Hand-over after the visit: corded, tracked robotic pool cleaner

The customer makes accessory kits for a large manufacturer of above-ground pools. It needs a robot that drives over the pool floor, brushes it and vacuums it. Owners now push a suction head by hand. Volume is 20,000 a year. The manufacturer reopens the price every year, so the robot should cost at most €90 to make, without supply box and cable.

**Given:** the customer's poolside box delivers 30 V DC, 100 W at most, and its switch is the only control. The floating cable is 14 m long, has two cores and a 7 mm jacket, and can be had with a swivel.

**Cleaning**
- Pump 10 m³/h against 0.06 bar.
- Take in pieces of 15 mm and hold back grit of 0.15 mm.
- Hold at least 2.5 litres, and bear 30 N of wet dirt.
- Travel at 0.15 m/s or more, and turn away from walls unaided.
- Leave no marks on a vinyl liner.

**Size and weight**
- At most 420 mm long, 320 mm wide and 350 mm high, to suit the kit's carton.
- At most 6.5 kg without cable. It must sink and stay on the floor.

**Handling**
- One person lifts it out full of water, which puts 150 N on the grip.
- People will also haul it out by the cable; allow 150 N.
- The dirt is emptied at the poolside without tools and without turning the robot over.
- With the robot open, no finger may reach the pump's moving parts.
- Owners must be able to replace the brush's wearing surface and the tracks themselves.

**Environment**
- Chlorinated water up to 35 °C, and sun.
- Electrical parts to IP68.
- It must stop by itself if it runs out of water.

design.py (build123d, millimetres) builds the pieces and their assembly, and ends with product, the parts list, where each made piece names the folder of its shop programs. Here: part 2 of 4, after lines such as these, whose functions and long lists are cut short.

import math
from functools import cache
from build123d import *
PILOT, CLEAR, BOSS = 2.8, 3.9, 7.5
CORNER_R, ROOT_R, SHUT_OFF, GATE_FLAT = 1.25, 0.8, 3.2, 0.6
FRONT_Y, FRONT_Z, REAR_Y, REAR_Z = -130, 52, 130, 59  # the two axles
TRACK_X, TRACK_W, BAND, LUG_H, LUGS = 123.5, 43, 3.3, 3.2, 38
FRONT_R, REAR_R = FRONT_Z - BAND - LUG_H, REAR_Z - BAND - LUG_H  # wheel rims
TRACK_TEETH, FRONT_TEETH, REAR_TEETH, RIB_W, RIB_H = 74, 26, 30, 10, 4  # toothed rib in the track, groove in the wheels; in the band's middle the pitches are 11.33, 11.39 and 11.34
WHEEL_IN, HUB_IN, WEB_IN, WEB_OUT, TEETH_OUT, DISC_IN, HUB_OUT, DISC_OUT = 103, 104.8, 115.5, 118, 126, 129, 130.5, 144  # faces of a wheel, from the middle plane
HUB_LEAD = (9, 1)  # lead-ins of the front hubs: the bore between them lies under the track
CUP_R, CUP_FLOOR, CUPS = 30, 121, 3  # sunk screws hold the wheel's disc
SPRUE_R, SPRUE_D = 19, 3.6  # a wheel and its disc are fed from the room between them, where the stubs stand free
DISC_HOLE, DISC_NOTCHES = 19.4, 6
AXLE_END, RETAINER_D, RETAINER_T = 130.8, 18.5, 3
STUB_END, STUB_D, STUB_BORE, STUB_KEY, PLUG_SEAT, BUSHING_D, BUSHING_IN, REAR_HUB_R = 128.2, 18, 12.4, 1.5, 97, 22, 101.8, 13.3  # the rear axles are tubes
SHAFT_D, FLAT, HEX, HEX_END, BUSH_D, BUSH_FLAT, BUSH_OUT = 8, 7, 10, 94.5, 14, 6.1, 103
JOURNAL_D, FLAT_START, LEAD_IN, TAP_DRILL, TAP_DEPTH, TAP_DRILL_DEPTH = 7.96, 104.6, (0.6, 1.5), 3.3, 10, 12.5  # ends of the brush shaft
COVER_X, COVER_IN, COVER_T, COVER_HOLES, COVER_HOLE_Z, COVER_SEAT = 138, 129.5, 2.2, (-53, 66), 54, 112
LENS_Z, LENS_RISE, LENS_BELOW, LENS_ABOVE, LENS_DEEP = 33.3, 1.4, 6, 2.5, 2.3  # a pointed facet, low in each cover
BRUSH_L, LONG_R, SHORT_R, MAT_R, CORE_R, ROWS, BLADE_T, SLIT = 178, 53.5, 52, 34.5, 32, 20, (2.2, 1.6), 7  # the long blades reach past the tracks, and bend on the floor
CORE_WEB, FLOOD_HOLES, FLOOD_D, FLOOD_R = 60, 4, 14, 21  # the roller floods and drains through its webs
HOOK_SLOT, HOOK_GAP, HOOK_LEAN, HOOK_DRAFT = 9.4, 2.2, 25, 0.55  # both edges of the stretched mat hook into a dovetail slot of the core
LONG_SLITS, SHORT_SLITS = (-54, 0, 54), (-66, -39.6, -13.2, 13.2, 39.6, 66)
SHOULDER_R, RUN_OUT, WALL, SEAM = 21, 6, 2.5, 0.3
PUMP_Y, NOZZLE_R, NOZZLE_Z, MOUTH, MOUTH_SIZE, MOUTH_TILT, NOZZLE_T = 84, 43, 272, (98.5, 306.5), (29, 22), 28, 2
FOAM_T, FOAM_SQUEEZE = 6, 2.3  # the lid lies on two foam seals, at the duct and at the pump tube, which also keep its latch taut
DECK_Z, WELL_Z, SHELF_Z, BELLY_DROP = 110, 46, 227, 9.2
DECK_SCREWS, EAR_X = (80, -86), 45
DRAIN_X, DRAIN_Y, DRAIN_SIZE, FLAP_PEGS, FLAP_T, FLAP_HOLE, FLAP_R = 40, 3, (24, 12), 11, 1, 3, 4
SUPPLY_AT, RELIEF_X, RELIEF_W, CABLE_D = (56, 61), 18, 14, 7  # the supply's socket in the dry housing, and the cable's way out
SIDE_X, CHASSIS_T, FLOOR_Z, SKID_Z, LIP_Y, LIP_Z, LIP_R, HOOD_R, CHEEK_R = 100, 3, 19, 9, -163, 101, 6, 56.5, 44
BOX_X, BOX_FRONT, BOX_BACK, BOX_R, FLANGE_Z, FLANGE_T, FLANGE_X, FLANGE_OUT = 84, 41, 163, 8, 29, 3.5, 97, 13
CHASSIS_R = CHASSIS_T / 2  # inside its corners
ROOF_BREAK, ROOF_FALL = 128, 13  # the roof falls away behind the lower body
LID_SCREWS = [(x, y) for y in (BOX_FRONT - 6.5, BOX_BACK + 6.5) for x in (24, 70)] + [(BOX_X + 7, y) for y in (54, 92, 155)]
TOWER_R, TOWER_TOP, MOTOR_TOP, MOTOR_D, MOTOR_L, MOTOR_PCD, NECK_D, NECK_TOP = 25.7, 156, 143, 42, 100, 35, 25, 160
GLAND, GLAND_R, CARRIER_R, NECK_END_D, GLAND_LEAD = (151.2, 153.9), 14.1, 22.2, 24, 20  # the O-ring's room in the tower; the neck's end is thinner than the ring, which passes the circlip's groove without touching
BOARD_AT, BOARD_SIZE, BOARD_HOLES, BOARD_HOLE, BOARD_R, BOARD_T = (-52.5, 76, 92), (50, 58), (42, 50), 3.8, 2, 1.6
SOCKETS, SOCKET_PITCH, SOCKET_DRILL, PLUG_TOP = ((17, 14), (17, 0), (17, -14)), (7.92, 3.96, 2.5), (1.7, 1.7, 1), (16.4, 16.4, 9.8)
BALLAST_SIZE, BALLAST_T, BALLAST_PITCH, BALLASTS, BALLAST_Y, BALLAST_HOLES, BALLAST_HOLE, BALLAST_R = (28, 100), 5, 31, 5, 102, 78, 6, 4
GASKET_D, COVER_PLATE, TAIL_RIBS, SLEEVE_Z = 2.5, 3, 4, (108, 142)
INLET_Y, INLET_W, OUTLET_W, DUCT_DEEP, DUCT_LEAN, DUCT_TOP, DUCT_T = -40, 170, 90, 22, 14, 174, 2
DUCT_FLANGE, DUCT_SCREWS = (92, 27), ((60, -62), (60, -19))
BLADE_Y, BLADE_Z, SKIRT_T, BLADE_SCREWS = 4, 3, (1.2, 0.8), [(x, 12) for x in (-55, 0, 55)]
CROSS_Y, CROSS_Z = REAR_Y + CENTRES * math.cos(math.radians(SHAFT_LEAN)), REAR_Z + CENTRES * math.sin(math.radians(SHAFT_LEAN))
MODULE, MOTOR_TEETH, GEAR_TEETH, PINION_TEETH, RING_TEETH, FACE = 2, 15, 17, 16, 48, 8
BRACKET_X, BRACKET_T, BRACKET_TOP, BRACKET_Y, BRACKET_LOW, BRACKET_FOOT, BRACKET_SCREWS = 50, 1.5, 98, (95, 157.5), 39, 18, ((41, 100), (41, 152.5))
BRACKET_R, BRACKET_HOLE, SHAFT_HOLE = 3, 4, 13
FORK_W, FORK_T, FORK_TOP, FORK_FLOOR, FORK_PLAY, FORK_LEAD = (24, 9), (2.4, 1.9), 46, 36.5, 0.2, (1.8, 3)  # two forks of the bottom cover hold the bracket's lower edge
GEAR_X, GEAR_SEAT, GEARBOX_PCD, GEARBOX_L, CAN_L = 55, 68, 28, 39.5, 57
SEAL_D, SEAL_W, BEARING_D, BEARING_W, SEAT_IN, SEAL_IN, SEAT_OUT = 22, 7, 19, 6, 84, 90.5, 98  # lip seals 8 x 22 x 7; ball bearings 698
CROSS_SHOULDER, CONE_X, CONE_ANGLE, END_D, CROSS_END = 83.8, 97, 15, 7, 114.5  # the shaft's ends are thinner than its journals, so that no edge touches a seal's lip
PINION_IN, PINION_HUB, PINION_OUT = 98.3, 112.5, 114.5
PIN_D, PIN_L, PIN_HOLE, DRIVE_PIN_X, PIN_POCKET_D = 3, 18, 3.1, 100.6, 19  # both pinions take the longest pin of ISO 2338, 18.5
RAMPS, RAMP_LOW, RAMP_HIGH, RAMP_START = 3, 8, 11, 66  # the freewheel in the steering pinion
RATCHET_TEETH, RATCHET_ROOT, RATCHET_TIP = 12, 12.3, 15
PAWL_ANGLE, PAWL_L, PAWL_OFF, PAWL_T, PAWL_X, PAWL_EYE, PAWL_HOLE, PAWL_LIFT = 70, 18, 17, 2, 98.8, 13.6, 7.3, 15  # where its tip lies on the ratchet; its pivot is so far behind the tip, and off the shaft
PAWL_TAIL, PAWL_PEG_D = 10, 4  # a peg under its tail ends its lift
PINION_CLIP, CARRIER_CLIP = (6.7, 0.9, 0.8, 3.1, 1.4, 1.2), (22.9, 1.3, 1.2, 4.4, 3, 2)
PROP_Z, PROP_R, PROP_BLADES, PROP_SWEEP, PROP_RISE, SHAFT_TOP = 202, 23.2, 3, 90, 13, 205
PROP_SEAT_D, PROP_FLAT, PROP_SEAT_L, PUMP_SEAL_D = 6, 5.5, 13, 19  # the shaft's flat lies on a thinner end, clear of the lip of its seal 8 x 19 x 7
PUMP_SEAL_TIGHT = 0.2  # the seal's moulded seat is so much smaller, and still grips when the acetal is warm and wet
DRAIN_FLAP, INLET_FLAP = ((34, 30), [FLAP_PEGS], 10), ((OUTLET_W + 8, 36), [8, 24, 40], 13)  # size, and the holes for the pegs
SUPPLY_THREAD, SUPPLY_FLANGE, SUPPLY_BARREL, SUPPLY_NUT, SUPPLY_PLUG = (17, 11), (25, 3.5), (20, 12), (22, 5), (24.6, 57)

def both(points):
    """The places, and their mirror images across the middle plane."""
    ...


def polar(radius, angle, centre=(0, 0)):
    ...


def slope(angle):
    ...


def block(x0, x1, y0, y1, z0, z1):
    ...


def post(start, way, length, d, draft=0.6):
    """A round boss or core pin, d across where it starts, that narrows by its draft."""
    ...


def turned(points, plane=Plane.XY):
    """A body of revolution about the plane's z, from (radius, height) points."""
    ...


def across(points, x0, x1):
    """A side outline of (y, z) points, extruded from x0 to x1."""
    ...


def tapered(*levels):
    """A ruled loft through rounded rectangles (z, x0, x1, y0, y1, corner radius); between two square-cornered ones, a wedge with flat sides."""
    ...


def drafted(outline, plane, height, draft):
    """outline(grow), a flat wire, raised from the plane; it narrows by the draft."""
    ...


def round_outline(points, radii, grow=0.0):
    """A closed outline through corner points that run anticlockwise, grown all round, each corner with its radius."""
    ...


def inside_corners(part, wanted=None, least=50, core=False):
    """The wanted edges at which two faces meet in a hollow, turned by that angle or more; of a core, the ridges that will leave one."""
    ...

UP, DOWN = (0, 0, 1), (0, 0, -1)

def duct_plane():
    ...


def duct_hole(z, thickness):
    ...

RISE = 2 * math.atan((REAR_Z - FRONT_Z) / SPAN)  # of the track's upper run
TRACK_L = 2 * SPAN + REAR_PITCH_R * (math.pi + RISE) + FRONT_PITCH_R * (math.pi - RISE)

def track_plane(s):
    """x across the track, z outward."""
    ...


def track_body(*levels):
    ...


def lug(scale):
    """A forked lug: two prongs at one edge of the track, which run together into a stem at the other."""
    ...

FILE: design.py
def make_track():
    half, top = TRACK_W / 2, BAND + LUG_H
    fork = Solid.make_loft([Pos(0, 0, 1.2) * lug(1.08), Pos(0, 0, top + 0.3) * lug(0.88)], ruled=True)
    tooth = tapered((-RIB_H, 0.2 - RIB_W / 2, RIB_W / 2 - 0.2, -1.4, 1.4, 0), (0.6, -RIB_W / 2, RIB_W / 2, -2.6, 2.6, 0))
    with BuildPart() as track:
        add(track_body((-half, BAND), (half, BAND)))
        add([track_plane((k + 0.1) * TRACK_L / LUGS) * Rot(0, 0, 180 * k) * fork for k in range(LUGS)])
        add(track_body((-half, BAND + 0.6), (4 - half, top), (half - 4, top), (half, BAND + 0.6)), mode=Mode.INTERSECT)
        add(track_body((-half - 1, 0), (half + 1, 0)), mode=Mode.SUBTRACT)
        add([track_plane(k * TRACK_L / TRACK_TEETH) * tooth for k in range(TRACK_TEETH)])
    return track.part


def gear_outline(teeth, play, tip=1.0, root=1.25):
    """Involute teeth of 20 degrees, one of them on +x; play thins each tooth."""
    pitch = MODULE * teeth / 2
    base, inner, outer = pitch * math.cos(math.radians(20)), pitch - root * MODULE, pitch + tip * MODULE
    involute = lambda r: math.degrees(math.sqrt((r / base) ** 2 - 1) - math.acos(base / r)) if r > base else 0
    half = lambda r: 90 / teeth - math.degrees(play / 2 / pitch) + involute(pitch) - involute(r)
    radii, edges = [inner + (outer - inner) * k / 5 for k in range(6)], []
    for middle in (360 * k / teeth for k in range(teeth)):
        rising, falling = ([(*polar(r, middle + way * half(r)), 0) for r in radii[::-way]] for way in (-1, 1))
        edges += [Edge.make_spline(rising), Edge.make_line(rising[-1], falling[0]), Edge.make_spline(falling)]
        edges.append(Edge.make_line(falling[-1], (*polar(inner, middle + 360 / teeth - half(inner)), 0)))
    return Face(Wire(edges))


def bore(z, length, d, lead, flat=0.0):
    """A straight bore with a lead-in at each end; for a shaft with a flat, that lies so far out on +x."""
    with BuildPart() as hole:
        add(post((0, 0, z), UP, length, d, 0))
        if flat:
            add(block(flat + 0.03, 9, -9, 9, z - 1, z + length + 1), mode=Mode.SUBTRACT)
        add([post((0, 0, at), way, deep, d + 0.8, math.degrees(math.atan(0.4 / deep))) for at, way, deep in ((z, UP, lead[0]), (z + length, DOWN, lead[1])) if deep])
    return hole.part


def wheel_body(r, teeth, hub, rim, geared=False):
    """The inner part of a wheel: rim, web, hub, teeth for the track, and three cups; z is the distance from the robot's middle plane. A ring gear fills the corner of a geared rim."""
    floor = r - RIB_H - 0.6
    with BuildPart() as wheel:
        add(turned([(0, HUB_IN), (hub - 0.2, HUB_IN), (hub, WEB_IN), (r - rim - 0.2, WEB_IN), (r - rim, WHEEL_IN), (r - 0.2, WHEEL_IN), (r, WEB_OUT), (hub, WEB_OUT), (hub - 0.15, HUB_OUT), (0, HUB_OUT)]))
        fillet([e for e in inside_corners(wheel.part) if not geared or e.radius < CUP_R], CORNER_R)
        cups = [polar(CUP_R, 360 * k / CUPS) for k in range(CUPS)]
        add([post((*p, WEB_OUT), UP, CUP_FLOOR + 2 - WEB_OUT, 12, 1) for p in cups] + [post((-SPRUE_R, 0, WEB_OUT), UP, HUB_OUT - WEB_OUT, SPRUE_D, 1)])
        fillet(inside_corners(wheel.part).group_by(Axis.Z)[-1], ROOT_R)
        land = 2 * math.pi * r / teeth - 6.5
        with BuildSketch(Plane.XY.offset(WEB_OUT)):
            with PolarLocations(0, teeth, 180 / teeth):
                Polygon((floor, -land / 2), (r - 0.6, -land / 2 + 0.8), (r - 0.6, land / 2 - 0.8), (floor, land / 2), align=None)
        extrude(amount=TEETH_OUT - WEB_OUT)
        add([post((*p, WEB_IN), UP, CUP_FLOOR - WEB_IN, 7.8, 1) for p in cups] + [post((*p, WEB_IN), UP, 10, CLEAR, 0) for p in cups], mode=Mode.SUBTRACT)
    return wheel.part


def make_rear_wheel():
    """Runs on a bushing, and the axle's plug holds it by the lip of its hub; a pinion drives the teeth inside its rim."""
    with BuildPart() as wheel:
        add(wheel_body(REAR_R, REAR_TEETH, REAR_HUB_R, 1.8, geared=True))
        with BuildSketch(Plane.XY.offset(WEB_IN - FACE)):
            Circle(REAR_R - 1)
            add(gear_outline(RING_TEETH, -0.3, 1.25, 0.7), mode=Mode.SUBTRACT)
        extrude(amount=FACE)
        add([post((0, 0, HUB_IN), UP, STUB_END + 0.3 - HUB_IN, BUSHING_D + 0.25), post((0, 0, STUB_END), UP, 5, STUB_BORE + 0.4, 0)], mode=Mode.SUBTRACT)
        fillet(inside_corners(wheel.part).group_by(Axis.Z)[-1], 0.6)
    return wheel.part


def make_idler_wheel():
    """The right front wheel, which turns freely on the brush shaft."""
    with BuildPart() as wheel:
        add(wheel_body(FRONT_R, FRONT_TEETH, SHAFT_D / 2 + 3, WALL))
        add(bore(HUB_IN, HUB_OUT - HUB_IN, SHAFT_D + 0.25, HUB_LEAD), mode=Mode.SUBTRACT)
    return wheel.part


def make_brush_wheel():
    """The left front wheel, which drives the brush by the shaft's flat."""
    with BuildPart() as wheel:
        add(wheel_body(FRONT_R, FRONT_TEETH, SHAFT_D / 2 + 3, WALL))
        add(bore(HUB_IN, HUB_OUT - HUB_IN, SHAFT_D + 0.1, HUB_LEAD, FLAT - SHAFT_D / 2), mode=Mode.SUBTRACT)
    return wheel.part


def disc_body(r, dish):
    """The face of a wheel: a lip, a slightly domed ring, a shallow dish, and a funnel down to the screw. Its skirt closes the track's groove."""
    top, funnel, hole, sleeve = DISC_OUT, 14.5, DISC_HOLE / 2, HUB_OUT + 0.7
    with BuildPart() as disc:
        with BuildSketch(Plane.XZ):
            with BuildLine():
                Polyline((hole, sleeve), (hole + 0.2, top - 9), (funnel, top - 3.4), (dish - 4, top - 3), (dish, top - 0.3))
                ThreePointArc((dish, top - 0.3), ((dish + r - 4) / 2, top - 0.7), (r - 4, top - 2.2))
                Polyline((r - 4, top - 2.2), (r - 3, top - 0.2), (r - 1.2, top - 0.2), (r - 0.25, top - 1.4), (r, DISC_IN), (r - 2, DISC_IN), (r - 2.3, top - 4.2), (r - 4, top - 4.4))
                ThreePointArc((r - 4, top - 4.4), ((dish + r - 4) / 2, top - 2.9), (dish + 0.7, top - 2.5))
                Polyline((dish + 0.7, top - 2.5), (dish - 3.3, top - 5.2), (funnel + 1.2, top - 5.6), (hole + 2.2, top - 9.8), (hole + 2, sleeve), (hole, sleeve))
            make_face()
        revolve(axis=Axis.Z)
        notch = tapered((top - 9.4, hole - 1, hole + 1.2, -0.9, 0.9, 0), (top - 6.5, hole - 1, hole + 1.4, -1, 1, 0))
        add([Rot(0, 0, 360 * k / DISC_NOTCHES) * notch for k in range(DISC_NOTCHES)], mode=Mode.SUBTRACT)
        cups = [polar(CUP_R, 360 * k / CUPS) for k in range(CUPS)]
        add([post((*p, CUP_FLOOR + 2), UP, top - CUP_FLOOR - 4.3, BOSS - 0.8, -0.7) for p in cups] + [post((SPRUE_R, 0, top - 4.5), DOWN, top - CUP_FLOOR - 6.5, SPRUE_D, 1)])
        add([post((*p, CUP_FLOOR + 2), UP, top - CUP_FLOOR - 6, PILOT) for p in cups], mode=Mode.SUBTRACT)
    return disc.part


def make_front_disc():
    return disc_body(FRONT_R, 24.5)


def make_rear_disc():
    return disc_body(REAR_R, 26.5)


def make_retainer():
    """Keeps a front wheel on its shaft; sunk for an ISO 10642 M4 screw"""
    r = RETAINER_D / 2
    with BuildPart() as disc:
        add(turned([(2.25, 0), (r, 0), (r - 0.05, RETAINER_T - 0.5), (r - 0.75, RETAINER_T), (4.5, RETAINER_T), (2.25, RETAINER_T - 2.25)]))
    return disc.part


def make_axle_plug():
    """Keeps a rear wheel on its bushing: it reaches down the hollow axle, and is screwed to the boss in there"""
    r, stem, floor, top = RETAINER_D / 2, STUB_BORE / 2 - 0.15, PLUG_SEAT + WALL, AXLE_END + 2
    with BuildPart() as plug:
        add(turned([(CLEAR / 2, PLUG_SEAT), (stem - 0.8, PLUG_SEAT), (stem - 0.35, PLUG_SEAT + 1), (stem, AXLE_END), (r, AXLE_END), (r - 0.05, top - 0.5), (r - 0.75, top), (stem - 1.8, top), (stem - 2.15, floor), (CLEAR / 2, floor)]))
    return plug.part


def make_wheel_bushing():
    """A rib of the chassis keys its flange"""
    r, hole, face = BUSHING_D / 2, STUB_D / 2 + 0.1, HUB_IN - 0.3
    narrow = (STUB_END - face) * slope(0.6)
    with BuildPart() as bushing:
        add(turned([(hole + narrow + 1.2, BUSHING_IN), (REAR_HUB_R - 0.05, BUSHING_IN), (REAR_HUB_R, face), (r, face), (r - narrow, STUB_END - 0.5), (r - narrow - 0.5, STUB_END), (hole, STUB_END), (hole + narrow, BUSHING_IN + 2.5)]))
        add(block(-BUSHING_D, BUSHING_D, -1.3, 1.3, BUSHING_IN, BUSHING_IN + STUB_KEY + 0.2), mode=Mode.SUBTRACT)
    return bushing.part


def make_shaft_bush():
    """Carries the brush shaft in the chassis's side wall, where a flat keeps it from turning"""
    hole, seat, start = SHAFT_D / 2 + 0.1, BUSH_D / 2 - 0.05, HEX_END + 0.3
    with BuildPart() as bush:
        add(turned([(hole, start + 1.6), (hole + 0.3, start), (seat - 0.5, start), (seat, start + 0.8), (seat, BUSH_OUT), (10, BUSH_OUT), (10, HUB_IN - 0.3), (hole + 0.4, HUB_IN - 0.3), (hole, HUB_IN - 0.7)]))
        add(block(BUSH_FLAT - 0.05, BUSH_D, -BUSH_D, BUSH_D, HEX_END, BUSH_OUT), mode=Mode.SUBTRACT)
    return bush.part


def cover_outline(grow):
    """The side cover fills the room between the wheels and the two runs of the track."""
    low, ahead, behind = BAND + LUG_H + 1 - grow, FRONT_Y + 26 - grow, REAR_Y - 27 + grow
    top = lambda y: FRONT_Z + FRONT_R + (y - FRONT_Y) * math.tan(RISE) - 1 + grow
    with BuildSketch() as outline:
        Polygon((ahead, low), (behind, low), (behind, top(behind)), (ahead, top(ahead)), align=None)
        for at, r in (((FRONT_Y, FRONT_Z), FRONT_R), ((REAR_Y, REAR_Z), REAR_R)):
            with Locations(at):
                Circle(r + 1.2 - grow, mode=Mode.SUBTRACT)
    return outline.sketch.face().outer_wire()


def cover_face(depth):
    """All behind the cover's face: slightly hollow, stepped in by a pointed facet between two creases, and flared round both wheels."""
    sections = []
    for y, dip in ((-115, 0), (-83, 0), (-52, 0.08), (-22, 0.75), (8, 1), (38, 0.75), (68, 0.08), (92, 0), (115, 0)):
        middle, at = LENS_Z + y * slope(LENS_RISE), lambda out, z: Vector(COVER_X + out - depth, y, z)
        low, high = at(0.2 - LENS_DEEP * dip, middle - 0.4 - LENS_BELOW * dip), at(0.2 - 0.3 * dip, middle + 0.4 + LENS_ABOVE * dip)
        skirt = Edge.make_spline([at(0.8, 0), at(0.7 - 0.7 * dip, 14), low], parameters=[0, 14, 30])
        panel = Edge.make_spline([high, at(-0.4 * dip, 55), at(-0.2 * dip, 80), at(0.5, 118)], parameters=[35, 55, 80, 118])
        back = [panel @ 1, Vector(90, y, 118), Vector(90, y, 0), skirt @ 0]
        sections.append(Wire([skirt, Edge.make_line(low, high), panel, *(Edge.make_line(a, b) for a, b in zip(back, back[1:]))]))
    with BuildPart() as body:
        add(Solid.make_loft(sections))
        for y, z, r in ((FRONT_Y, FRONT_Z, FRONT_R), (REAR_Y, REAR_Z, REAR_R)):
            with BuildPart() as flare:
                with BuildSketch(Plane.XZ):
                    with BuildLine():
                        Spline((r - 3, COVER_X + 3.2 - depth), (r + 4, COVER_X + 3.8 - depth), (r + 10, COVER_X + 1.8 - depth), (r + 24, COVER_X - 4 - depth))
                        Polyline((r + 24, COVER_X - 4 - depth), (r + 24, 95), (r - 3, 95), (r - 3, COVER_X + 3.2 - depth))
                    make_face()
                revolve(axis=Axis.Z)
            add(Plane((0, y, z), x_dir=(0, y, 0), z_dir=(1, 0, 0)) * flare.part, mode=Mode.ADD)
    return body.part


def cover_wells(grow=0.0):
    return [post((COVER_SEAT + WALL * (1 - grow / 1.4), y, COVER_HOLE_Z), (1, 0, 0), 32, 7.2 + 2 * grow, -0.7) for y in COVER_HOLES]


@cache
def make_left_cover():
    with BuildPart() as hollow:  # it stops short of the narrow rear tips
        add(cover_face(COVER_T))
        add(drafted(lambda g: cover_outline(g - 1.7), Plane.YZ.offset(COVER_IN - 1), 16, 1), mode=Mode.INTERSECT)
        split(bisect_by=Plane((COVER_IN, REAR_Y - 31, 0), z_dir=(slope(1), 1, 0)), keep=Keep.BOTTOM)
        rim = [e for f in hollow.faces() if f.bounding_box().min.X < COVER_IN for e in f.edges()]
        fillet([e for e in rim if e.bounding_box().min.X > COVER_IN], COVER_T / 2)
    with BuildPart() as cover:
        add(cover_face(0))
        add(drafted(cover_outline, Plane.YZ.offset(COVER_IN), 15, 1), mode=Mode.INTERSECT)
        add(hollow.part, mode=Mode.SUBTRACT)
        add([well & cover_face(COVER_T / 2) for well in cover_wells(1.4)])
        fillet(inside_corners(cover.part, lambda e: abs(e.center().Z - COVER_HOLE_Z) < 8 and e.length < 40), ROOT_R)
        add(cover_wells() + [post((COVER_SEAT - 1, y, COVER_HOLE_Z), (1, 0, 0), 6, CLEAR, 0) for y in COVER_HOLES], mode=Mode.SUBTRACT)
    return cover.part


def make_right_cover():
    with BuildPart() as cover:
        add(make_left_cover())
        mirror(about=Plane.YZ, mode=Mode.REPLACE)
    return cover.part


def blade_row(tip, slits):
    """One row of blades along z, pointing to +x."""
    ends = [-BRUSH_L / 2, *(at + way * SLIT / 2 for at in slits for way in (-1, 1)), BRUSH_L / 2]
    foot, (root, edge) = Plane.YZ.offset(MAT_R - 1), (t / 2 for t in BLADE_T)
    return [foot * tapered((0, -root, root, a, b, 0), (tip - MAT_R + 1, -edge, edge, a + 0.2, b - 0.2, 0)) for a, b in zip(ends[::2], ends[1::2])]


def along_seam(outline, *heights):
    """A loft along the mat's seam, which lies on -x; outline(drawn) gives the points (radius, across) of one side, drawn in by the draft at that height."""
    sections = [[(-x, y, z) for x, y in outline(abs(z) * slope(HOOK_DRAFT))] for z in heights]
    return Solid.make_loft([Wire.make_polygon(side + [(x, -y, z) for x, y, z in side[::-1]]) for side in sections], ruled=True)


def dovetail(r, less):
    """The point of the slot's flank at that radius."""
    return r, HOOK_SLOT / 2 + (CORE_R - r) * slope(HOOK_LEAN) - less


def mat_hooks():
    """A dovetail rib inside the mat, and the gap that parts it into the two hooks."""
    end = BRUSH_L / 2
    rib = lambda d: [dovetail(CORE_R + 1, 0.1 + 1.1 * d), dovetail(CORE_R - 3.5 + d, 0.1 + 1.1 * d), (CORE_R - 6 + d, HOOK_SLOT / 2 - 0.6 - d)]
    gap = lambda d: [(MAT_R + 1, HOOK_GAP / 2 + 0.15), (CORE_R - 7, HOOK_GAP / 2)]
    return along_seam(rib, -end, 0, end), along_seam(gap, -end, end)


def make_brush_mat():
    """Open along one seam, so that it unhooks from the core and is changed with the wheels on."""
    rows, pitch, (rib, gap) = [(LONG_R, LONG_SLITS), (SHORT_R, SHORT_SLITS)], 360 / ROWS, mat_hooks()
    blades, holes = [blade_row(*row) for row in rows], []
    for k in range(ROWS):
        way = Vector(*polar(1, 90 * round(k * pitch / 90)))  # each hole lies along the pull of the slide that forms it
        if k != ROWS // 2:
            holes += [post(Vector(*polar((CORE_R + MAT_R) / 2, k * pitch), z) - way * 4, way, 8, 3, 0) for z in rows[k % 2][1]]
    with BuildPart() as mat:
        add(turned([(CORE_R - 0.3, 0), (CORE_R + 0.45, BRUSH_L / 2), (MAT_R, BRUSH_L / 2), (MAT_R, -BRUSH_L / 2), (CORE_R + 0.45, -BRUSH_L / 2)]))
        add(rib)
        add([gap, *holes], mode=Mode.SUBTRACT)
        add([Rot(0, 0, (k - 0.5) * pitch) * blade for k in range(ROWS) for blade in blades[k % 2]])
    return mat.part


def core_mouth(z):
    """Radius inside the drum, outward of its web; it widens by the lean of the steel that shuts through the slot."""
    return CORE_R - 2.8 + (z - CORE_WEB - WALL) * slope(SHUT_OFF), z


def make_brush_core():
    """One half of the roller, from its middle outward; the mat is stretched over it"""
    end = BRUSH_L / 2 + 0.2
    with BuildPart() as core:
        add(turned([(CORE_R - 1.9, 0.2), (CORE_R - 0.05, 0.2), (CORE_R + 0.75, end), (MAT_R + 1, end), (MAT_R + 1, end + 2), core_mouth(end + 2), core_mouth(CORE_WEB + WALL),
                    (8.3, CORE_WEB + 2.5), (8, HEX_END), (6.3, HEX_END), (6, CORE_WEB + 8), (0, CORE_WEB + 8), (0, CORE_WEB - 10), (7.8, CORE_WEB - 10), (8, CORE_WEB), (CORE_R - 2.45, CORE_WEB)]))
        with BuildSketch(Plane.XY.offset(CORE_WEB - 10)):
            RegularPolygon(HEX / 2 + 0.05, 6, major_radius=False)
        extrude(amount=18, taper=-0.5, mode=Mode.SUBTRACT)
        slot = lambda d: [dovetail(MAT_R, 1.1 * d), dovetail(CORE_R - 6.5, 1.1 * d)]
        add(along_seam(slot, 0, end), mode=Mode.SUBTRACT)
        with BuildSketch(Plane.XY.offset(CORE_WEB)):
            with PolarLocations(FLOOD_R, FLOOD_HOLES, 45):
                Circle(FLOOD_D / 2)
        extrude(amount=WALL, mode=Mode.SUBTRACT)
    return core.part

def shaft_profile(d, end, shoulder):
    half = [(HEX, shoulder), (d / 2, shoulder), (d / 2, end - LEAD_IN[1]), (d / 2 - LEAD_IN[0], end), (0, end)]
    return [(x, -z) for x, z in half[::-1]] + half


def tapped_ends(end):
    """M4 holes in both ends of a shaft."""
    r = TAP_DRILL / 2
    return [turned([(0, way * end), (2, way * end), (2, way * (end - TAP_DEPTH)), (r, way * (end - TAP_DEPTH)), (r, way * (end - TAP_DRILL_DEPTH)), (0, way * (end - TAP_DRILL_DEPTH - r / slope(59)))]) for way in (-1, 1)]


def make_brush_shaft():
    """Hexagon bar with turned journals"""
    with BuildPart() as shaft:
        with BuildSketch():
            RegularPolygon(HEX / 2, 6, major_radius=False)
        extrude(amount=AXLE_END, both=True)
        add(turned(shaft_profile(JOURNAL_D, AXLE_END, HEX_END)), mode=Mode.INTERSECT)
        add([block(FLAT - SHAFT_D / 2, 9, -9, 9, FLAT_START, AXLE_END + 1), *tapped_ends(AXLE_END)], mode=Mode.SUBTRACT)
    return shaft.part



CONE_END, CLIP_X = CONE_X + (SHAFT_D - END_D) / 2 / slope(CONE_ANGLE), PINION_HUB + 0.1
GEARBOX_SCREWS = [polar(GEARBOX_PCD / 2, 45 + 90 * k) for k in range(4)]


def cross_end(shoulder):
    """One end of the cross shaft, outward from the hexagon: shoulder, journal, the cone that opens the seal, and the pinion's seat with its groove."""
    r, groove, clip_out = END_D / 2, PINION_CLIP[0] / 2, CLIP_X + PINION_CLIP[1]
    return [(HEX / 2 + 1, shoulder - 1), (HEX / 2, shoulder), (SHAFT_D / 2, shoulder), (SHAFT_D / 2, CONE_X), (r, CONE_END),
            (r, CLIP_X), (groove, CLIP_X), (groove, clip_out), (r, clip_out), (r, CROSS_END - 0.4), (r - 0.4, CROSS_END), (0, CROSS_END)]


def make_cross_shaft():
    """Hexagon bar, which drives in the gear's socket; a pin slides in each cross hole."""
    with BuildPart() as shaft:
        with BuildSketch():
            RegularPolygon(HEX / 2, 6, major_radius=False)
        extrude(amount=CROSS_END, both=True)
        add(turned([(r, -z) for r, z in cross_end(CROSS_SHOULDER)[::-1]] + cross_end(GEAR_SEAT)), mode=Mode.INTERSECT)
        add([post((-9, 0, way * DRIVE_PIN_X), (1, 0, 0), 18, PIN_HOLE, 0) for way in (-1, 1)], mode=Mode.SUBTRACT)
    return shaft.part


def make_motor_pinion():
    with BuildPart() as pinion:
        extrude(Plane.XY.offset(GEAR_X) * gear_outline(MOTOR_TEETH, 0.2), amount=FACE)
        add(turned([(6.4, GEAR_X + 3), (10.6, GEAR_X + 3), (10.7, GEAR_X + FACE), (6.3, GEAR_X + FACE)]), mode=Mode.SUBTRACT)
        add(post((0, 0, GEAR_X + FACE), UP, 4, 12.6, 0.5))
        add(post((0, 0, GEAR_X), UP, 20, SHAFT_D - 0.06, 0) - block(FLAT - SHAFT_D / 2, 9, -9, 9, 0, 99), mode=Mode.SUBTRACT)
    return pinion.part


def make_shaft_gear():
    """Shut in between the end of the shaft's hexagon and the left bearing, which its tail reaches."""
    floor = GEAR_SEAT + 0.1
    with BuildPart() as gear:
        extrude(Plane.XY.offset(GEAR_X) * gear_outline(GEAR_TEETH, 0.2), amount=FACE)
        add(turned([(8.1, GEAR_X + 3), (12.6, GEAR_X + 3), (12.7, GEAR_X + FACE), (8, GEAR_X + FACE)]), mode=Mode.SUBTRACT)
        add(turned([(0, GEAR_X + FACE), (8, GEAR_X + FACE), (7.9, floor + 1), (5.7, floor + 3.5), (5.5, CROSS_SHOULDER - 0.5), (5.1, CROSS_SHOULDER), (0, CROSS_SHOULDER)]))
        with BuildSketch(Plane.XY.offset(floor)):
            RegularPolygon(HEX / 2 + 0.03, 6, major_radius=False)
        extrude(amount=GEAR_X - floor, taper=-0.55, mode=Mode.SUBTRACT)
        add([post((0, 0, GEAR_X), UP, 1.2, HEX + 2.6, 45), post((0, 0, floor), UP, 20, SHAFT_D + 0.1, -0.55)], mode=Mode.SUBTRACT)
    return gear.part


PIN_ROOM = DRIVE_PIN_X + PIN_D / 2 + 0.4  # floor of the pinions' pocket
PIN_OUT = RAMP_HIGH - 0.3  # how far the steering pin stands out when it drives
PAWL_AT = polar(PAWL_L, PAWL_ANGLE - 90, polar(PAWL_OFF, PAWL_ANGLE, (CROSS_Y, CROSS_Z)))


def pinion_body(hub, pocket):
    """The pinion inside a rear wheel, from the outlines of its hub and of the pocket for the shaft's pin. Its bore spans the teeth, and a circlip lies in its face."""
    start, hole, floor = PINION_OUT - FACE, END_D / 2 + 0.06, PIN_ROOM + 1.8
    with BuildPart() as pinion:
        extrude(Plane.XY.offset(start) * gear_outline(PINION_TEETH, 0.3), amount=FACE)
        add(drafted(hub, Plane.XY.offset(start), PINION_IN - start, 0.7))
        add(drafted(pocket, Plane.XY.offset(PINION_IN), PIN_ROOM - PINION_IN, 0.7), mode=Mode.SUBTRACT)
        add(turned([(0, PIN_ROOM), (hole + 0.5, PIN_ROOM), (hole + 0.09, PIN_ROOM + 0.6), (hole, PINION_HUB), (5.9, PINION_HUB), (6, floor), (10.3, floor), (11, PINION_OUT), (0, PINION_OUT)]), mode=Mode.SUBTRACT)
    return pinion.part


def make_fixed_pinion():
    """Both ends of the pin drive it, between lugs, and the pocket's wall shuts the pin in."""
    wall = PIN_POCKET_D / 2
    with BuildPart() as lugs:
        with BuildSketch(Plane.XY.offset(PINION_IN + 0.7)):
            Rectangle(2 * wall + 2, PIN_HOLE + 6)
            Rectangle(2 * wall + 2, PIN_HOLE, mode=Mode.SUBTRACT)
            Rectangle(END_D + 1, 2 * wall, mode=Mode.SUBTRACT)
        extrude(amount=PIN_ROOM - PINION_IN - 0.7)
    with BuildPart() as pinion:
        add(pinion_body(lambda grow: Wire.make_circle(RATCHET_ROOT + grow), lambda grow: Wire.make_circle(wall + grow)))
        add(lugs.part)
    return pinion.part


def ramp_outline(grow):
    """The freewheel's pocket. One step lies against the pin, which points to +x; the ramps push it across the shaft when it runs backward."""
    low, high, side = RAMP_LOW + grow, RAMP_HIGH + grow, PIN_D / 2 + 0.07 + grow
    tip, root, pitch = -math.degrees(math.asin(side / low)), -math.degrees(math.asin(side / high)), 360 / RAMPS
    edges = []
    for k in range(RAMPS):
        at = lambda r, angle: (*polar(r, angle + k * pitch), 0)
        edges += [Edge.make_line(at(low, tip), at(high, root)), Edge.make_three_point_arc(at(high, root), at(high, RAMP_START / 2), at(high, RAMP_START)),
                  Edge.make_three_point_arc(at(high, RAMP_START), at((high + low) / 2, (RAMP_START + pitch + tip) / 2), at(low, pitch + tip))]
    return Wire(edges)


def ratchet_outline(grow):
    """One tooth stands just ahead of the pawl's tip."""
    first, pitch = CROSS_TURN - PAWL_ANGLE - 1.5, 360 / RATCHET_TEETH
    return Wire.make_polygon([(*polar(r + grow, first + k * pitch - back), 0) for k in range(RATCHET_TEETH) for r, back in ((RATCHET_TIP, 3 - 4 * grow), (RATCHET_TIP, -4 * grow), (RATCHET_ROOT, -4 * grow))])


def make_steering_pinion():
    """A freewheel, as in a reel mower, with a ratchet round it. Ahead the pin drives it, and both tracks run. Astern the pin slides to and fro over the ramps while the pawl holds the right track.

    The robot then backs round that track at some 20 degrees a second, with the pump running, and the board times the turn to any angle.
    """
    return pinion_body(ratchet_outline, ramp_outline)


def pawl_outline():
    """Corners (x, y, radius) about its pivot: the tip on +x, over the ratchet, a heavy head, and a short tail."""
    eye, tip = PAWL_EYE / 2, RATCHET_ROOT + 0.15 - PAWL_OFF
    return [(PAWL_L, tip, 0.4), (PAWL_L, eye, 4), (-4.2, eye, eye), (-PAWL_TAIL - 1.5, -eye, 1.5), (3.5, -eye, 4), (PAWL_L - 8, -2.2, 4)]


def make_pawl():
    """Its weight lays it on the steering pinion's ratchet."""
    corners = pawl_outline()
    with BuildPart() as pawl:
        with BuildSketch():
            add(Face(round_outline([c[:2] for c in corners], [c[2] for c in corners])))
            Circle(PAWL_HOLE / 2, mode=Mode.SUBTRACT)
        extrude(amount=PAWL_T, dir=UP)
    return pawl.part


def bracket_opening():
    """The motor's centring hole, notched for its four screws."""
    with BuildSketch() as opening:
        Circle(11.1)
        with PolarLocations(GEARBOX_PCD / 2 - 3, 4, 45):
            SlotCenterToCenter(6, 3.4)
        fillet([v for v in opening.vertices() if abs(math.hypot(v.X, v.Y) - 11.1) < 0.01 and abs(abs(v.X) - abs(v.Y)) < 4], 0.8)
    return opening.sketch


def make_motor_bracket():
    t, (y0, y1) = BRACKET_T, BRACKET_Y
    with BuildPart() as bracket:
        add(block(BRACKET_X - BRACKET_FOOT, BRACKET_X + t, y0, y1, BRACKET_LOW, BRACKET_TOP))
        add(block(0, BRACKET_X, y0, y1, 0, BRACKET_TOP - t), mode=Mode.SUBTRACT)
        for x, z, r in ((BRACKET_X + t, BRACKET_TOP, 2 * t), (BRACKET_X, BRACKET_TOP - t, t)):
            fillet([e for e in bracket.edges().filter_by(Axis.Y) if math.dist((e.center().X, e.center().Z), (x, z)) < 0.01], r)
        fillet(bracket.edges().filter_by(Axis.X).group_by(Axis.Z)[0] + bracket.edges().filter_by(Axis.Z).group_by(Axis.X)[0], BRACKET_R)
        with BuildSketch(Plane.YZ.offset(BRACKET_X)):
            with Locations((REAR_Y, REAR_Z)):
                add(bracket_opening())
            with Locations((CROSS_Y, CROSS_Z)):
                Circle(SHAFT_HOLE / 2)
        extrude(amount=t, mode=Mode.SUBTRACT)
        add([post((*p, BRACKET_TOP), DOWN, t, BRACKET_HOLE, 0) for p in BRACKET_SCREWS], mode=Mode.SUBTRACT)
    return bracket.part


# ---------------------------------------------------------------- chassis and dry housing

BOARD_SCREWS = [(BOARD_AT[0] + dx * BOARD_HOLES[0] / 2, BOARD_AT[1] + dy * BOARD_HOLES[1] / 2) for dx in (-1, 1) for dy in (-1, 1)]
BALLAST_X = [(k - (BALLASTS - 1) / 2) * BALLAST_PITCH for k in range(BALLASTS)]
BALLAST_SCREWS = [(x, BALLAST_Y + way * BALLAST_HOLES / 2) for x in BALLAST_X for way in (-1, 1)]
COVER_Z = FLANGE_Z - COVER_PLATE
FLOOR_BACK = BOX_FRONT - FLANGE_OUT  # where the floor steps up to the flange
DUCT_END = DUCT_TOP - FOAM_T + FOAM_SQUEEZE  # its seal fills the rest, up to the basket


def under_chassis(depth):
    """All below the hood, the floor and the flange, across the whole width; depth reaches into their wall."""
    axle, r, roof = (FRONT_Y, FRONT_Z), HOOD_R + depth, DECK_Z - CHASSIS_T + depth
    first = polar(r, math.degrees(math.asin((HOOD_R - 1.5) / HOOD_R)), axle)
    flange, bend = FLANGE_Z + FLANGE_T * depth / CHASSIS_T, CHASSIS_R + CHASSIS_T - depth
    floor = [(FRONT_Y + r + 1.2, FLOOR_Z + depth), (FLOOR_BACK - 0.2 - depth, FLOOR_Z + depth), (FLOOR_BACK - 0.4 - depth, flange)]
    lip = [(LIP_Y + CHASSIS_T - depth, LIP_Z + 0.3 * depth), (LIP_Y + CHASSIS_T - depth + 0.1, LIP_Z + 2.2 + 0.6 * depth), (LIP_Y + 11.7 - 0.2 * depth, roof), (first[0] - 0.3 * depth, roof)]
    with BuildPart() as body:
        with BuildSketch(Plane.YZ) as side:
            with BuildLine():
                Polyline(polar(r, 2, axle), *floor, (240, flange), (240, -40), (-240, -40), (-240, lip[0][1]), *lip)
                ThreePointArc(lip[-1], polar(r, 40, axle), polar(r, 2, axle))
            make_face()
            for corner, radius in zip(floor + lip[1:], (bend, bend, CHASSIS_R + depth, CHASSIS_R, 10, 10)):
                fillet(side.vertices().sort_by_distance((*corner, 0))[0], radius)
        extrude(amount=200, both=True)
    return body.part


def housing(depth):
    """The dry housing as a solid; outside, it runs straight on into the bulkhead."""
    x, y0, y1, lean = BOX_X - depth, BOX_FRONT + (depth or -BOX_R), BOX_BACK - depth, (DECK_Z - FLANGE_Z) * slope(0.7)
    with BuildPart() as box:
        add(tapered((FLANGE_Z, -x, x, y0, y1, BOX_R - depth), (DECK_Z - depth, lean - x, x - lean, y0 + lean, y1 - lean, BOX_R - depth)))
        split(bisect_by=Plane((0, ROOF_BREAK, DECK_Z), z_dir=(0, slope(ROOF_FALL), 1)).offset(-depth), keep=Keep.BOTTOM)
        fillet([e for e in box.edges() if e.bounding_box().min.Z > DECK_Z - 20 and (abs(e.center().X) > x - BOX_R or abs(e.center().Y - ROOF_BREAK) > 5)], 5 - depth)
    return box.part


def tower_room():
    """Motor, the seal carrier's disc, its screw heads, its O-ring and its neck, from below."""
    inner, top, lead = TOWER_R - CHASSIS_T, MOTOR_TOP + 3, 1.8
    return turned([(0, DECK_Z - 6), (inner + 0.15, DECK_Z - 6), (inner - 0.35, top), (20.8, top), (20.7, top + 4), (GLAND_R + lead * slope(GLAND_LEAD), top + 4), (GLAND_R, top + 4 + lead), (GLAND_R, GLAND[1]),
                   (NECK_D / 2 + 0.15, GLAND[1]), (NECK_END_D / 2 + 0.15, TOWER_TOP), (NECK_END_D / 2 + 0.15, top + 20), (0, top + 20)], Plane((0, PUMP_Y, 0)))


def between_walls(z0, z1, narrow_up):
    """The room between the two side walls, with their draft."""
    wide, narrow = SIDE_X - 2.6, SIDE_X - 2.6 - (z1 - z0) * slope(0.6)
    a, b = (wide, narrow) if narrow_up else (narrow, wide)
    return tapered((z0, -a, a, -250, 250, 0), (z1, -b, b, -250, 250, 0))


def bush_seat(side):
    return post((side * (SIDE_X - 5), FRONT_Y, FRONT_Z), (side, 0, 0), 12, BUSH_D, 0) - block(-150, 150, FRONT_Y + BUSH_FLAT, 0, 0, DECK_Z)


def gusset(side, y, top, tip, z, half):
    """An upright rib that stands on the flange and carries a boss out to x = tip, where it ends about that height."""
    wall, foot = BOX_X - 2, FLANGE_Z + 2.5
    outline = [(wall, foot), (FLANGE_X - 2, foot), (tip, z - half), (tip, z + half), (wall, top)]
    return Solid.make_loft([Wire.make_polygon([(side * x, y + way * (1.4 - (x - wall) * slope(0.72)), at) for x, at in outline]) for way in (-1, 1)], ruled=True)


def side_bosses(side):
    """Seats for the cross shaft, the rear wheel, the side cover and the brush's bush: the bosses, their ribs, and what is cored."""
    out, inward, wall = (side, 0, 0), (-side, 0, 0), BOX_X - 2
    at = lambda x, y, z: (side * x, y, z)
    stub = Plane(at(0, REAR_Y, REAR_Z), x_dir=(0, 1, 0), z_dir=out)
    solid = [post(at(wall, CROSS_Y, CROSS_Z), out, SEAT_OUT - wall, SEAL_D + 5, 0.7), post(at(STUB_END, REAR_Y, REAR_Z), inward, STUB_END - wall, STUB_D, -0.6),
             post(at(SIDE_X - 1, FRONT_Y, FRONT_Z), out, BUSH_OUT - SIDE_X + 1, BUSH_D + 6, 1)]
    bearing, seal = BEARING_D / 2, SEAL_D / 2
    seats = [(0, wall - 3), (SHAFT_HOLE / 2, wall - 3), (SHAFT_HOLE / 2, SEAT_IN), (bearing, SEAT_IN), (bearing, SEAL_IN - 0.5), (bearing + 0.3, SEAL_IN), (seal, SEAL_IN), (seal, SEAT_OUT - 0.7), (seal + 0.3, SEAT_OUT), (0, SEAT_OUT)]
    plug_boss = post(at(PLUG_SEAT, REAR_Y, REAR_Z), inward, 20, BOSS - 0.5, -0.6)
    cored = [turned(seats, Plane(at(0, CROSS_Y, CROSS_Z), z_dir=out)), post(at(STUB_END, REAR_Y, REAR_Z), inward, STUB_END - BOX_X, STUB_BORE) - plug_boss,
             post(at(PLUG_SEAT, REAR_Y, REAR_Z), inward, PLUG_SEAT - BOX_X, PILOT), bush_seat(side)]
    for y, root in zip(COVER_HOLES, (SIDE_X, BOX_X)):
        solid.append(post(at(COVER_SEAT, y, COVER_HOLE_Z), inward, COVER_SEAT - root + 1.5, BOSS, -0.6))
        cored.append(post(at(COVER_SEAT, y, COVER_HOLE_Z), inward, COVER_SEAT - root, PILOT))
    face, foot = lambda z: BOX_X - 0.05 - (z - FLANGE_Z) * slope(0.7), FLANGE_Z + FLANGE_T - 0.05
    angle = [(wall, foot - 1), (FLANGE_X - 0.2, foot - 1), (FLANGE_X - 0.2, foot), (face(foot), foot), (face(80), 80), (wall, 80)]
    with BuildPart() as ribbed:  # the ribs are rounded onto posts and angles that lie just inside the bosses, the wall and the flange
        add([Solid.extrude(Face(Wire.make_polygon([at(x, y - half, z) for x, z in angle])), (0, 2 * half, 0)) for y, half in ((REAR_Y, 22), (COVER_HOLES[1], 7))])
        add([post(at(x, y, z), inward, x - wall, d - 0.1, -0.6) for x, y, z, d in ((STUB_END, REAR_Y, REAR_Z, STUB_D), (COVER_SEAT, COVER_HOLES[1], COVER_HOLE_Z, BOSS))])
        add(stub * tapered((wall, -20, 20, -1.4, 1.4, 0), (BUSHING_IN + STUB_KEY, -12.5, 12.5, -1.15, 1.15, 0)))
        add([gusset(side, REAR_Y, REAR_Z + 18, BUSHING_IN, REAR_Z, 12), gusset(side, COVER_HOLES[1], COVER_HOLE_Z, COVER_SEAT - 2, COVER_HOLE_Z - 1.5, 1.5)])
        fillet(inside_corners(ribbed.part, lambda e: e.length > 3), ROOT_R)
    return solid, ribbed.part, cored


def pawl_bosses():
    """On the right side: the pawl's pivot with its shoulder, and the peg that its tail meets; then the pivot's screw hole."""
    inward, end = (1, 0, 0), PAWL_X + PAWL_T + 0.3
    lifted = PAWL_ANGLE - 90 - PAWL_LIFT
    peg = polar((PAWL_EYE + PAWL_PEG_D) / 2 + 0.05, lifted - 90, polar(PAWL_TAIL - 2, lifted, PAWL_AT))
    solid = [post((-end, *PAWL_AT), inward, PAWL_T + 0.6, PAWL_HOLE - 0.3, 0), post((0.2 - PAWL_X, *PAWL_AT), inward, PAWL_X - BOX_X + 2, PAWL_HOLE + 1.5, -0.6), post((-end, *peg), inward, end - BOX_X + 2, PAWL_PEG_D, -0.6)]
    return solid, post((-end, *PAWL_AT), inward, end - BOX_X, PILOT)


def make_chassis():
    with BuildPart() as underside:
        add(under_chassis(0) & between_walls(0, DECK_Z, True))
        fillet([e for e in underside.edges() if abs(e.center().X) > BOX_X and abs(e.center().Y) < 150 and e.center().Z > SKID_Z], CHASSIS_R - 0.1)
    with BuildPart() as basin:
        add(between_walls(FLOOR_Z, DECK_Z + 5, False) & across([(FRONT_Y, 0), (BOX_FRONT - 0.35, 0), (BOX_FRONT + 1.05, DECK_Z + 5), (FRONT_Y, DECK_Z + 5)], -SIDE_X, SIDE_X))
        add(under_chassis(CHASSIS_T), mode=Mode.SUBTRACT)
        fillet([e for e in basin.edges() if e.center().Z < DECK_Z + 1 and (abs(e.center().X) > BOX_X or e.center().Y > BOX_FRONT - 1)], CHASSIS_R - 0.1)
    with BuildPart() as chassis:
        with BuildSketch(Plane.YZ) as outline:  # the side walls' outline: the hood's lip, a cheek beside the brush, and a skirt beside the inlet
            Polygon((LIP_Y, LIP_Z), (LIP_Y + 13, LIP_Z - 1), (LIP_Y + 17, LIP_Z - 10), (FRONT_Y, SKID_Z + 3), (FRONT_Y + 40, SKID_Z), (FLOOR_BACK - 0.7, SKID_Z), (FLOOR_BACK - 0.4, FLANGE_Z), (BOX_FRONT + CHASSIS_T + 0.4, FLANGE_Z),
                    (BOX_FRONT + CHASSIS_T - 0.5, DECK_Z), (LIP_Y + 11, DECK_Z), (LIP_Y + 0.1, LIP_Z + 4), align=None)
            with Locations((FRONT_Y, FRONT_Z)):
                Circle(CHEEK_R)
            fillet(outline.vertices().sort_by_distance((FLOOR_BACK, FLANGE_Z, 0))[0], CHASSIS_R)
        extrude(amount=SIDE_X, both=True)
        corner = tapered((LIP_Z - 2, -SIDE_X - 0.1, SIDE_X + 0.1, LIP_Y - 0.2, 0, LIP_R), (DECK_Z, -SIDE_X - 0.1, SIDE_X + 0.1, LIP_Y - 0.2, 0, LIP_R + 1))
        add(block(-SIDE_X, SIDE_X, LIP_Y, LIP_Y + 2 * LIP_R, LIP_Z - 2, DECK_Z) - corner, mode=Mode.SUBTRACT)  # the lip's round corners
        add(underside.part, mode=Mode.SUBTRACT)
        with BuildSketch(Plane.XY.offset(FLANGE_Z)):
            with Locations((0, (BOX_FRONT + BOX_BACK + FLANGE_OUT) / 2)):
                plate = Rectangle(2 * FLANGE_X, BOX_BACK + FLANGE_OUT - BOX_FRONT)
            fillet(plate.vertices().group_by(Axis.Y)[-1], 12)
        extrude(amount=FLANGE_T, taper=1)
        add(housing(0))
        top = MOTOR_TOP + 3
        add(turned([(0, DECK_Z - 1), (TOWER_R, DECK_Z - 1), (TOWER_R - 0.45, top + 2), (23.4, top + 4), (23, top + 7), (17.3, top + 7), (17.1, TOWER_TOP), (0, TOWER_TOP)], Plane((0, PUMP_Y, 0))))
        fillet(inside_corners(chassis.part, lambda e: e.center().Y > BOX_FRONT), CHASSIS_R)
        add([basin.part, housing(CHASSIS_T), tower_room()], mode=Mode.SUBTRACT)
        fillet(inside_corners(chassis.part, lambda e: abs(e.center().Z - top - 4) < 0.01), CORNER_R)
        add([tapered((MOTOR_TOP + 0.5, -1.3, 1.3, y - 1, y + 1, 0), (top + 0.5, -1.4, 1.4, y - 1.05, y + 1.05, 0)) for y in (PUMP_Y - 21.8, PUMP_Y + 21.8)])  # keys for the seal carrier
        upright = [(p, FLANGE_Z, 13.5, UP) for p in both(LID_SCREWS)] + [(p, FLOOR_Z, 14.5, UP) for p in both(DUCT_SCREWS) + BLADE_SCREWS] + [(p, DECK_Z, 13, DOWN) for p in both([(EAR_X, PUMP_Y)])]
        add([post((*p, z), way, length, BOSS, 0.7) for p, z, length, way in upright])
        roof = DECK_Z - CHASSIS_T
        hanging = [(p, BOARD_AT[2]) for p in BOARD_SCREWS] + [(p, BRACKET_TOP) for p in BRACKET_SCREWS]
        add(post((*BRACKET_SCREWS[1], roof - 4), UP, CHASSIS_T + 3, BOSS, 1))
        add([post((*p, z), UP, roof - 3 - z if p[1] > ROOF_BREAK else roof + 1 - z, BOSS - 0.7, -0.7) for p, z in hanging] + [post((*p, DECK_Z), DOWN, 30, BOSS, -0.7) - under_chassis(CHASSIS_T / 2) for p in both([DECK_SCREWS])])
        feet = [p for p, *_ in upright + hanging]
        fillet(inside_corners(chassis.part, lambda e: e.is_closed and any(math.dist(tuple(e.center())[:2], p) < BOSS for p in feet)), ROOT_R)
        add([post((*p, z), way, length - 2, PILOT) for p, z, length, way in upright] + [post((*p, z), UP, roof + 0.3 - z, PILOT) for p, z in hanging]
            + [post((*p, DECK_Z), DOWN, 17, PILOT) for p in both([DECK_SCREWS])], mode=Mode.SUBTRACT)
        (right, right_ribs, right_cored), (left, left_ribs, left_cored) = side_bosses(-1), side_bosses(1)
        add(right + left)
        fillet(inside_corners(chassis.part, lambda e: e.is_closed and abs(e.center().X) > BOX_X - 2 and e.bounding_box().size.X < 1), CORNER_R)
        pawl, pawl_hole = pawl_bosses()
        add([right_ribs, left_ribs, *pawl])
        add([*right_cored, *left_cored, pawl_hole], mode=Mode.SUBTRACT)
        drains = [post((x, FLOOR_BACK - 8.2, FLOOR_Z), UP, CHASSIS_T, 6.5, 0) for x in (-80, -28, 28, 80)]
        add([duct_hole(FLOOR_Z, CHASSIS_T), post((*SUPPLY_AT, roof), UP, CHASSIS_T, SUPPLY_THREAD[0] + 0.2, 0), *drains], mode=Mode.SUBTRACT)  # hole for a panel socket M17 x 1
    return chassis.part


def gasket_line(grow=0.0):
    """The middle of the gasket, just inside the outer face of the housing's wall, all round."""
    x, y0, y1 = BOX_X - 0.6 + grow, BOX_FRONT + 0.6 - grow, BOX_BACK - 0.6 + grow
    return -x, x, y0, y1, BOX_R - 0.6 + grow


def make_gasket():
    """A round cord, which the bottom cover squeezes by a fifth"""
    x0, x1, y0, y1, r = gasket_line()
    with BuildPart() as gasket:
        with BuildSketch(Plane((0, (y0 + y1) / 2, 0)), mode=Mode.PRIVATE) as plan:
            RectangleRounded(x1 - x0, y1 - y0, r)
        with BuildSketch(Plane((x1, (y0 + y1) / 2, 0), z_dir=(0, 1, 0))):
            Circle(GASKET_D / 2)
        sweep(path=plan.sketch.face().outer_wire())
    return gasket.part


def bracket_fork(y):
    """A slotted rib with a lead-in. The slot is deeper than the bracket goes, as the water presses the cover in."""
    x, slot = BRACKET_X + BRACKET_T / 2, BRACKET_T + 2 * FORK_PLAY
    level = lambda z, w, t=2 * FORK_T[0]: (z, x - w / 2, x + w / 2, y - t / 2, y + t / 2, 0)
    rib = tapered(*map(level, (FLANGE_Z, FORK_TOP), FORK_W, FORK_T))
    return rib - tapered(level(FORK_FLOOR, slot - 0.1), level(FORK_TOP - FORK_LEAD[1], slot + 0.1), level(FORK_TOP, slot + 2 * FORK_LEAD[0]))


def make_bottom_cover():
    """Closes the dry housing, steadies the pump motor's tail between four ribs and the motor bracket in two forks, and carries the ballast between its ribs"""
    groove, can, top = 0.8 * GASKET_D, MOTOR_D / 2 + 0.3, MOTOR_TOP - MOTOR_L + 6
    ring = lambda z0, z1, a, b: tapered((z0, *gasket_line(a)), (z1, *gasket_line(b))) - tapered((z0, *gasket_line(-a)), (z1, *gasket_line(-b)))
    with BuildPart() as cover:
        with BuildSketch(Plane.XY.offset(COVER_Z)):
            with Locations((0, (FLOOR_BACK + BOX_BACK + FLANGE_OUT) / 2 + 0.6)):
                RectangleRounded(2 * FLANGE_X - 1, BOX_BACK + FLANGE_OUT - FLOOR_BACK - 1.2, 3)
            Rectangle(400, 2 * BOX_BACK - 10, mode=Mode.INTERSECT)
            with Locations((0, BOX_BACK + FLANGE_OUT - 20)):
                RectangleRounded(2 * FLANGE_X - 1, 40, 12)
            with Locations(*both(LID_SCREWS)):
                Circle(CLEAR / 2, mode=Mode.SUBTRACT)
        extrude(amount=COVER_PLATE)
        add(ring(COVER_Z - 2, COVER_Z, 2.6, 3.4))
        add(ring(FLOOR_Z + 1, COVER_Z - 2, 1, 1.2))
        walls = [x - BALLAST_PITCH / 2 for x in BALLAST_X[1:]]
        add([tapered((FLOOR_Z + 1, x - 0.9, x + 0.9, BOX_FRONT + 0.6, BOX_BACK - 0.6, 0), (COVER_Z, x - 1.1, x + 1.1, BOX_FRONT + 0.6, BOX_BACK - 0.6, 0)) for x in walls])
        add([bracket_fork(y) for _, y in BRACKET_SCREWS])
        fillet(inside_corners(cover.part, lambda e: abs(e.center().Z - FLANGE_Z) < 0.01), ROOT_R)
        add(ring(FLANGE_Z - groove, FLANGE_Z, 1.5, 1.6), mode=Mode.SUBTRACT)
        add([post((*p, FLANGE_Z), UP, 10.8, BOSS + 1, 1) for p in BALLAST_SCREWS])
        rib = tapered((FLANGE_Z, can - 0.2, can + 9, -1.2, 1.2, 0), (top - 2, can, can + 3.5, -1, 1, 0), (top, can + 1.2, can + 3, -0.95, 0.95, 0))
        add([Pos(0, PUMP_Y, 0) * Rot(0, 0, 45 + 360 * k / TAIL_RIBS) * rib for k in range(TAIL_RIBS)])
        add([post((*p, COVER_Z), UP, 11.8, 3.35) for p in BALLAST_SCREWS], mode=Mode.SUBTRACT)
    return cover.part


def make_ballast():
    """Trims the buoyancy of the dry housing and the floats, so that the robot weighs about 0.45 kg under water and lands on its tracks"""
    with BuildPart() as bar:
        with BuildSketch():
            RectangleRounded(*BALLAST_SIZE, BALLAST_R)
            with GridLocations(0, BALLAST_HOLES, 1, 2):
                Circle(BALLAST_HOLE / 2, mode=Mode.SUBTRACT)
        extrude(amount=BALLAST_T)
    return bar.part


def make_heat_sleeve():
    """Silicone filled with alumina, 1 W/m K, squeezed between the pump motor and the wetted tower: it centres the motor, and its 16 W of loss warm it by some 35 K"""
    (low, high), can, tower = SLEEVE_Z, MOTOR_D / 2, TOWER_R - CHASSIS_T
    with BuildPart() as sleeve:
        add(turned([(can + 0.4, low), (tower + 0.2, low), (tower - 0.2, high - 1.5), (tower - 0.7, high), (can - 0.35, high), (can - 0.05, low + 1)]))
    return sleeve.part


def make_board():
    """The bare board; its parts look down into the housing"""
    with BuildPart() as board:
        with BuildSketch():
            RectangleRounded(*BOARD_SIZE, BOARD_R)
            with GridLocations(*BOARD_HOLES, 2, 2):
                Circle(BOARD_HOLE / 2, mode=Mode.SUBTRACT)
            for at, pitch, drill in zip(SOCKETS, SOCKET_PITCH, SOCKET_DRILL):
                with Locations(at), GridLocations(0, pitch, 1, 2):
                    Circle(drill / 2, mode=Mode.SUBTRACT)
        extrude(amount=BOARD_T)
    return board.part


def duct_level(z):
    """A level plane of the robot, seen from the duct, whose own z runs along it."""
    return Plane(duct_plane().location.inverse() * Location((0, 0, z)))


def duct_body(depth):
    length = (DUCT_TOP - FLOOR_Z) / math.cos(math.radians(DUCT_LEAN))
    size = lambda s: ((INLET_W + (OUTLET_W - INLET_W) * s / length) / 2 + DUCT_T - depth, (DUCT_DEEP - 3 * s / length) / 2 + DUCT_T - depth)
    return tapered(*[(s, -size(s)[0], size(s)[0], -size(s)[1], size(s)[1], 7 - depth) for s in (-15, length + 20)])


def make_duct():
    """Leads the water from the slot behind the brush up into the filter"""
    screws = [duct_level(FLOOR_Z - WALL / 2).from_local_coords((*p, 0)) for p in both(DUCT_SCREWS)]
    with BuildPart() as duct:
        add(tapered(*[(z, -DUCT_FLANGE[0], DUCT_FLANGE[0], -DUCT_FLANGE[1], DUCT_FLANGE[1], 6) for z in (-20, 20)]))
        split(bisect_by=duct_level(FLOOR_Z), keep=Keep.BOTTOM)
        add(duct_body(0))
        split(bisect_by=duct_level(FLOOR_Z - WALL))
        split(bisect_by=duct_level(DUCT_END), keep=Keep.BOTTOM)
        fillet(inside_corners(duct.part), CORNER_R)
        add([duct_body(DUCT_T)] + [post(p - Vector(0, 0, 5), UP, 10, 4.6, 0) for p in screws], mode=Mode.SUBTRACT)
    return duct.part


def make_duct_seal():
    """A collar of closed-cell foam, glued over the duct's end; the basket squeezes the pad on its rim"""
    rim = DUCT_END - FOAM_SQUEEZE / 2  # drawn free, with half of its squeeze in the duct and half in the basket
    with BuildPart() as seal:
        add(duct_body(-3))
        split(bisect_by=duct_level(rim - 8))
        split(bisect_by=duct_level(rim + FOAM_T), keep=Keep.BOTTOM)
        add([duct_body(DUCT_T), duct_body(0).split(duct_level(rim), Keep.BOTTOM)], mode=Mode.SUBTRACT)
    return seal.part


def make_blade():
    """A thin skirt of soft fingers that closes the suction zone behind the inlet; under 1 N folds them all over a step of 5"""
    half, foot, (root, tip) = INLET_W / 2 + 5, FLOOR_Z - 2, (t / 2 for t in SKIRT_T)
    with BuildPart() as blade:
        add(across([(BLADE_Y - root - 0.05, FLOOR_Z), (BLADE_Y - tip, BLADE_Z), (BLADE_Y + tip, BLADE_Z), (BLADE_Y + root, foot), (BLADE_Y + 12.5, foot), (BLADE_Y + 12.5, FLOOR_Z)], -half, half))
        slits = [block(x - 1, x + 1, 0, 2 * BLADE_Y, 0, foot - 1) for x in range(-70, 71, 20)]
        add(slits + [post((*p, FLOOR_Z), DOWN, 2, CLEAR, 0) for p in BLADE_SCREWS], mode=Mode.SUBTRACT)
    return blade.part


def flap(size, pegs, ahead):
    with BuildPart() as sheet:
        with BuildSketch():
            RectangleRounded(*size, FLAP_R)
            with Locations(*both([(x, -ahead) for x in pegs])):
                Circle(FLAP_HOLE / 2, mode=Mode.SUBTRACT)
        extrude(amount=FLAP_T)
    return sheet.part


def make_drain_flap():
    """Sucked shut while the pump runs; it lets the water out when the robot is lifted"""
    return flap(*DRAIN_FLAP)


def make_inlet_flap():
    """Keeps the dirt in the filter when the pump stops"""
    return flap(*INLET_FLAP)



CARRIER_SCREWS = [(-MOTOR_PCD / 2, 0), (MOTOR_PCD / 2, 0)]

def make_seal_carrier():
    """Screwed to the pump motor's face, z = 0; it holds the lip seal, a cone with rounded edges leads the O-ring onto its neck (ISO 3601-2), and a circlip over the tower keeps the whole pump in."""
    neck, end, top, seal, clip = NECK_D / 2, NECK_END_D / 2, NECK_TOP - MOTOR_TOP, (PUMP_SEAL_D - PUMP_SEAL_TIGHT) / 2, TOWER_TOP - MOTOR_TOP + 0.1
    shoulder, seat = (z - MOTOR_TOP for z in GLAND)
    cone = [(neck, seat), (end, seat + (neck - end) / slope(CONE_ANGLE))]
    groove = [(end, clip), (CARRIER_CLIP[0] / 2, clip), (CARRIER_CLIP[0] / 2, clip + CARRIER_CLIP[1]), (end, clip + CARRIER_CLIP[1])]
    with BuildPart() as carrier:
        add(turned([(10.1, 0), (CARRIER_R, 0), (CARRIER_R - 0.1, 3), (neck + 1.5, 3), (neck + 1.4, shoulder), (neck, shoulder), *cone, *groove, (end, top - 1.9), (end - 0.6, top), (PUMP_SEAL_D / 2 + 0.3, top), (seal, top - 0.7), (seal, top - SEAL_W - 0.3),
                    (5, top - SEAL_W - 0.3), (5, 7.2), (10, 7.2)]))
        fillet([e for e in carrier.edges().filter_by(GeomType.CIRCLE) if any(math.dist((e.radius, e.center().Z), p) < 0.01 for p in cone)], 1)
        add([post((*p, 0), UP, 3, 3.4, 0) for p in CARRIER_SCREWS] + [block(-1.6, 1.6, y - 2.5, y + 2.5, 0, 3) for y in (-23, 23)], mode=Mode.SUBTRACT)
        split(bisect_by=Plane((CARRIER_R - GATE_FLAT, 0, 0), z_dir=(1, 0, slope(1))), keep=Keep.BOTTOM)  # keeps the gate's vestige off the tower
    return carrier.part


def blade_sweep(low, high, past=0.0, inner=5.5, outer=PROP_R):
    """A stretch of left-hand screw surface, from low to high about a blade's middle: turning anticlockwise, seen from above, it lifts the water."""
    sections = []
    for k in range(7):
        angle = (PROP_SWEEP + 2 * past) * (k / 6 - 0.5)
        z = -PROP_RISE * angle / PROP_SWEEP
        sections.append(Wire.make_polygon([(*polar(r, angle), z + h) for r, h in ((inner, low(inner)), (outer, low(outer)), (outer, high(outer)), (inner, high(inner)))]))
    return Solid.make_loft(sections)
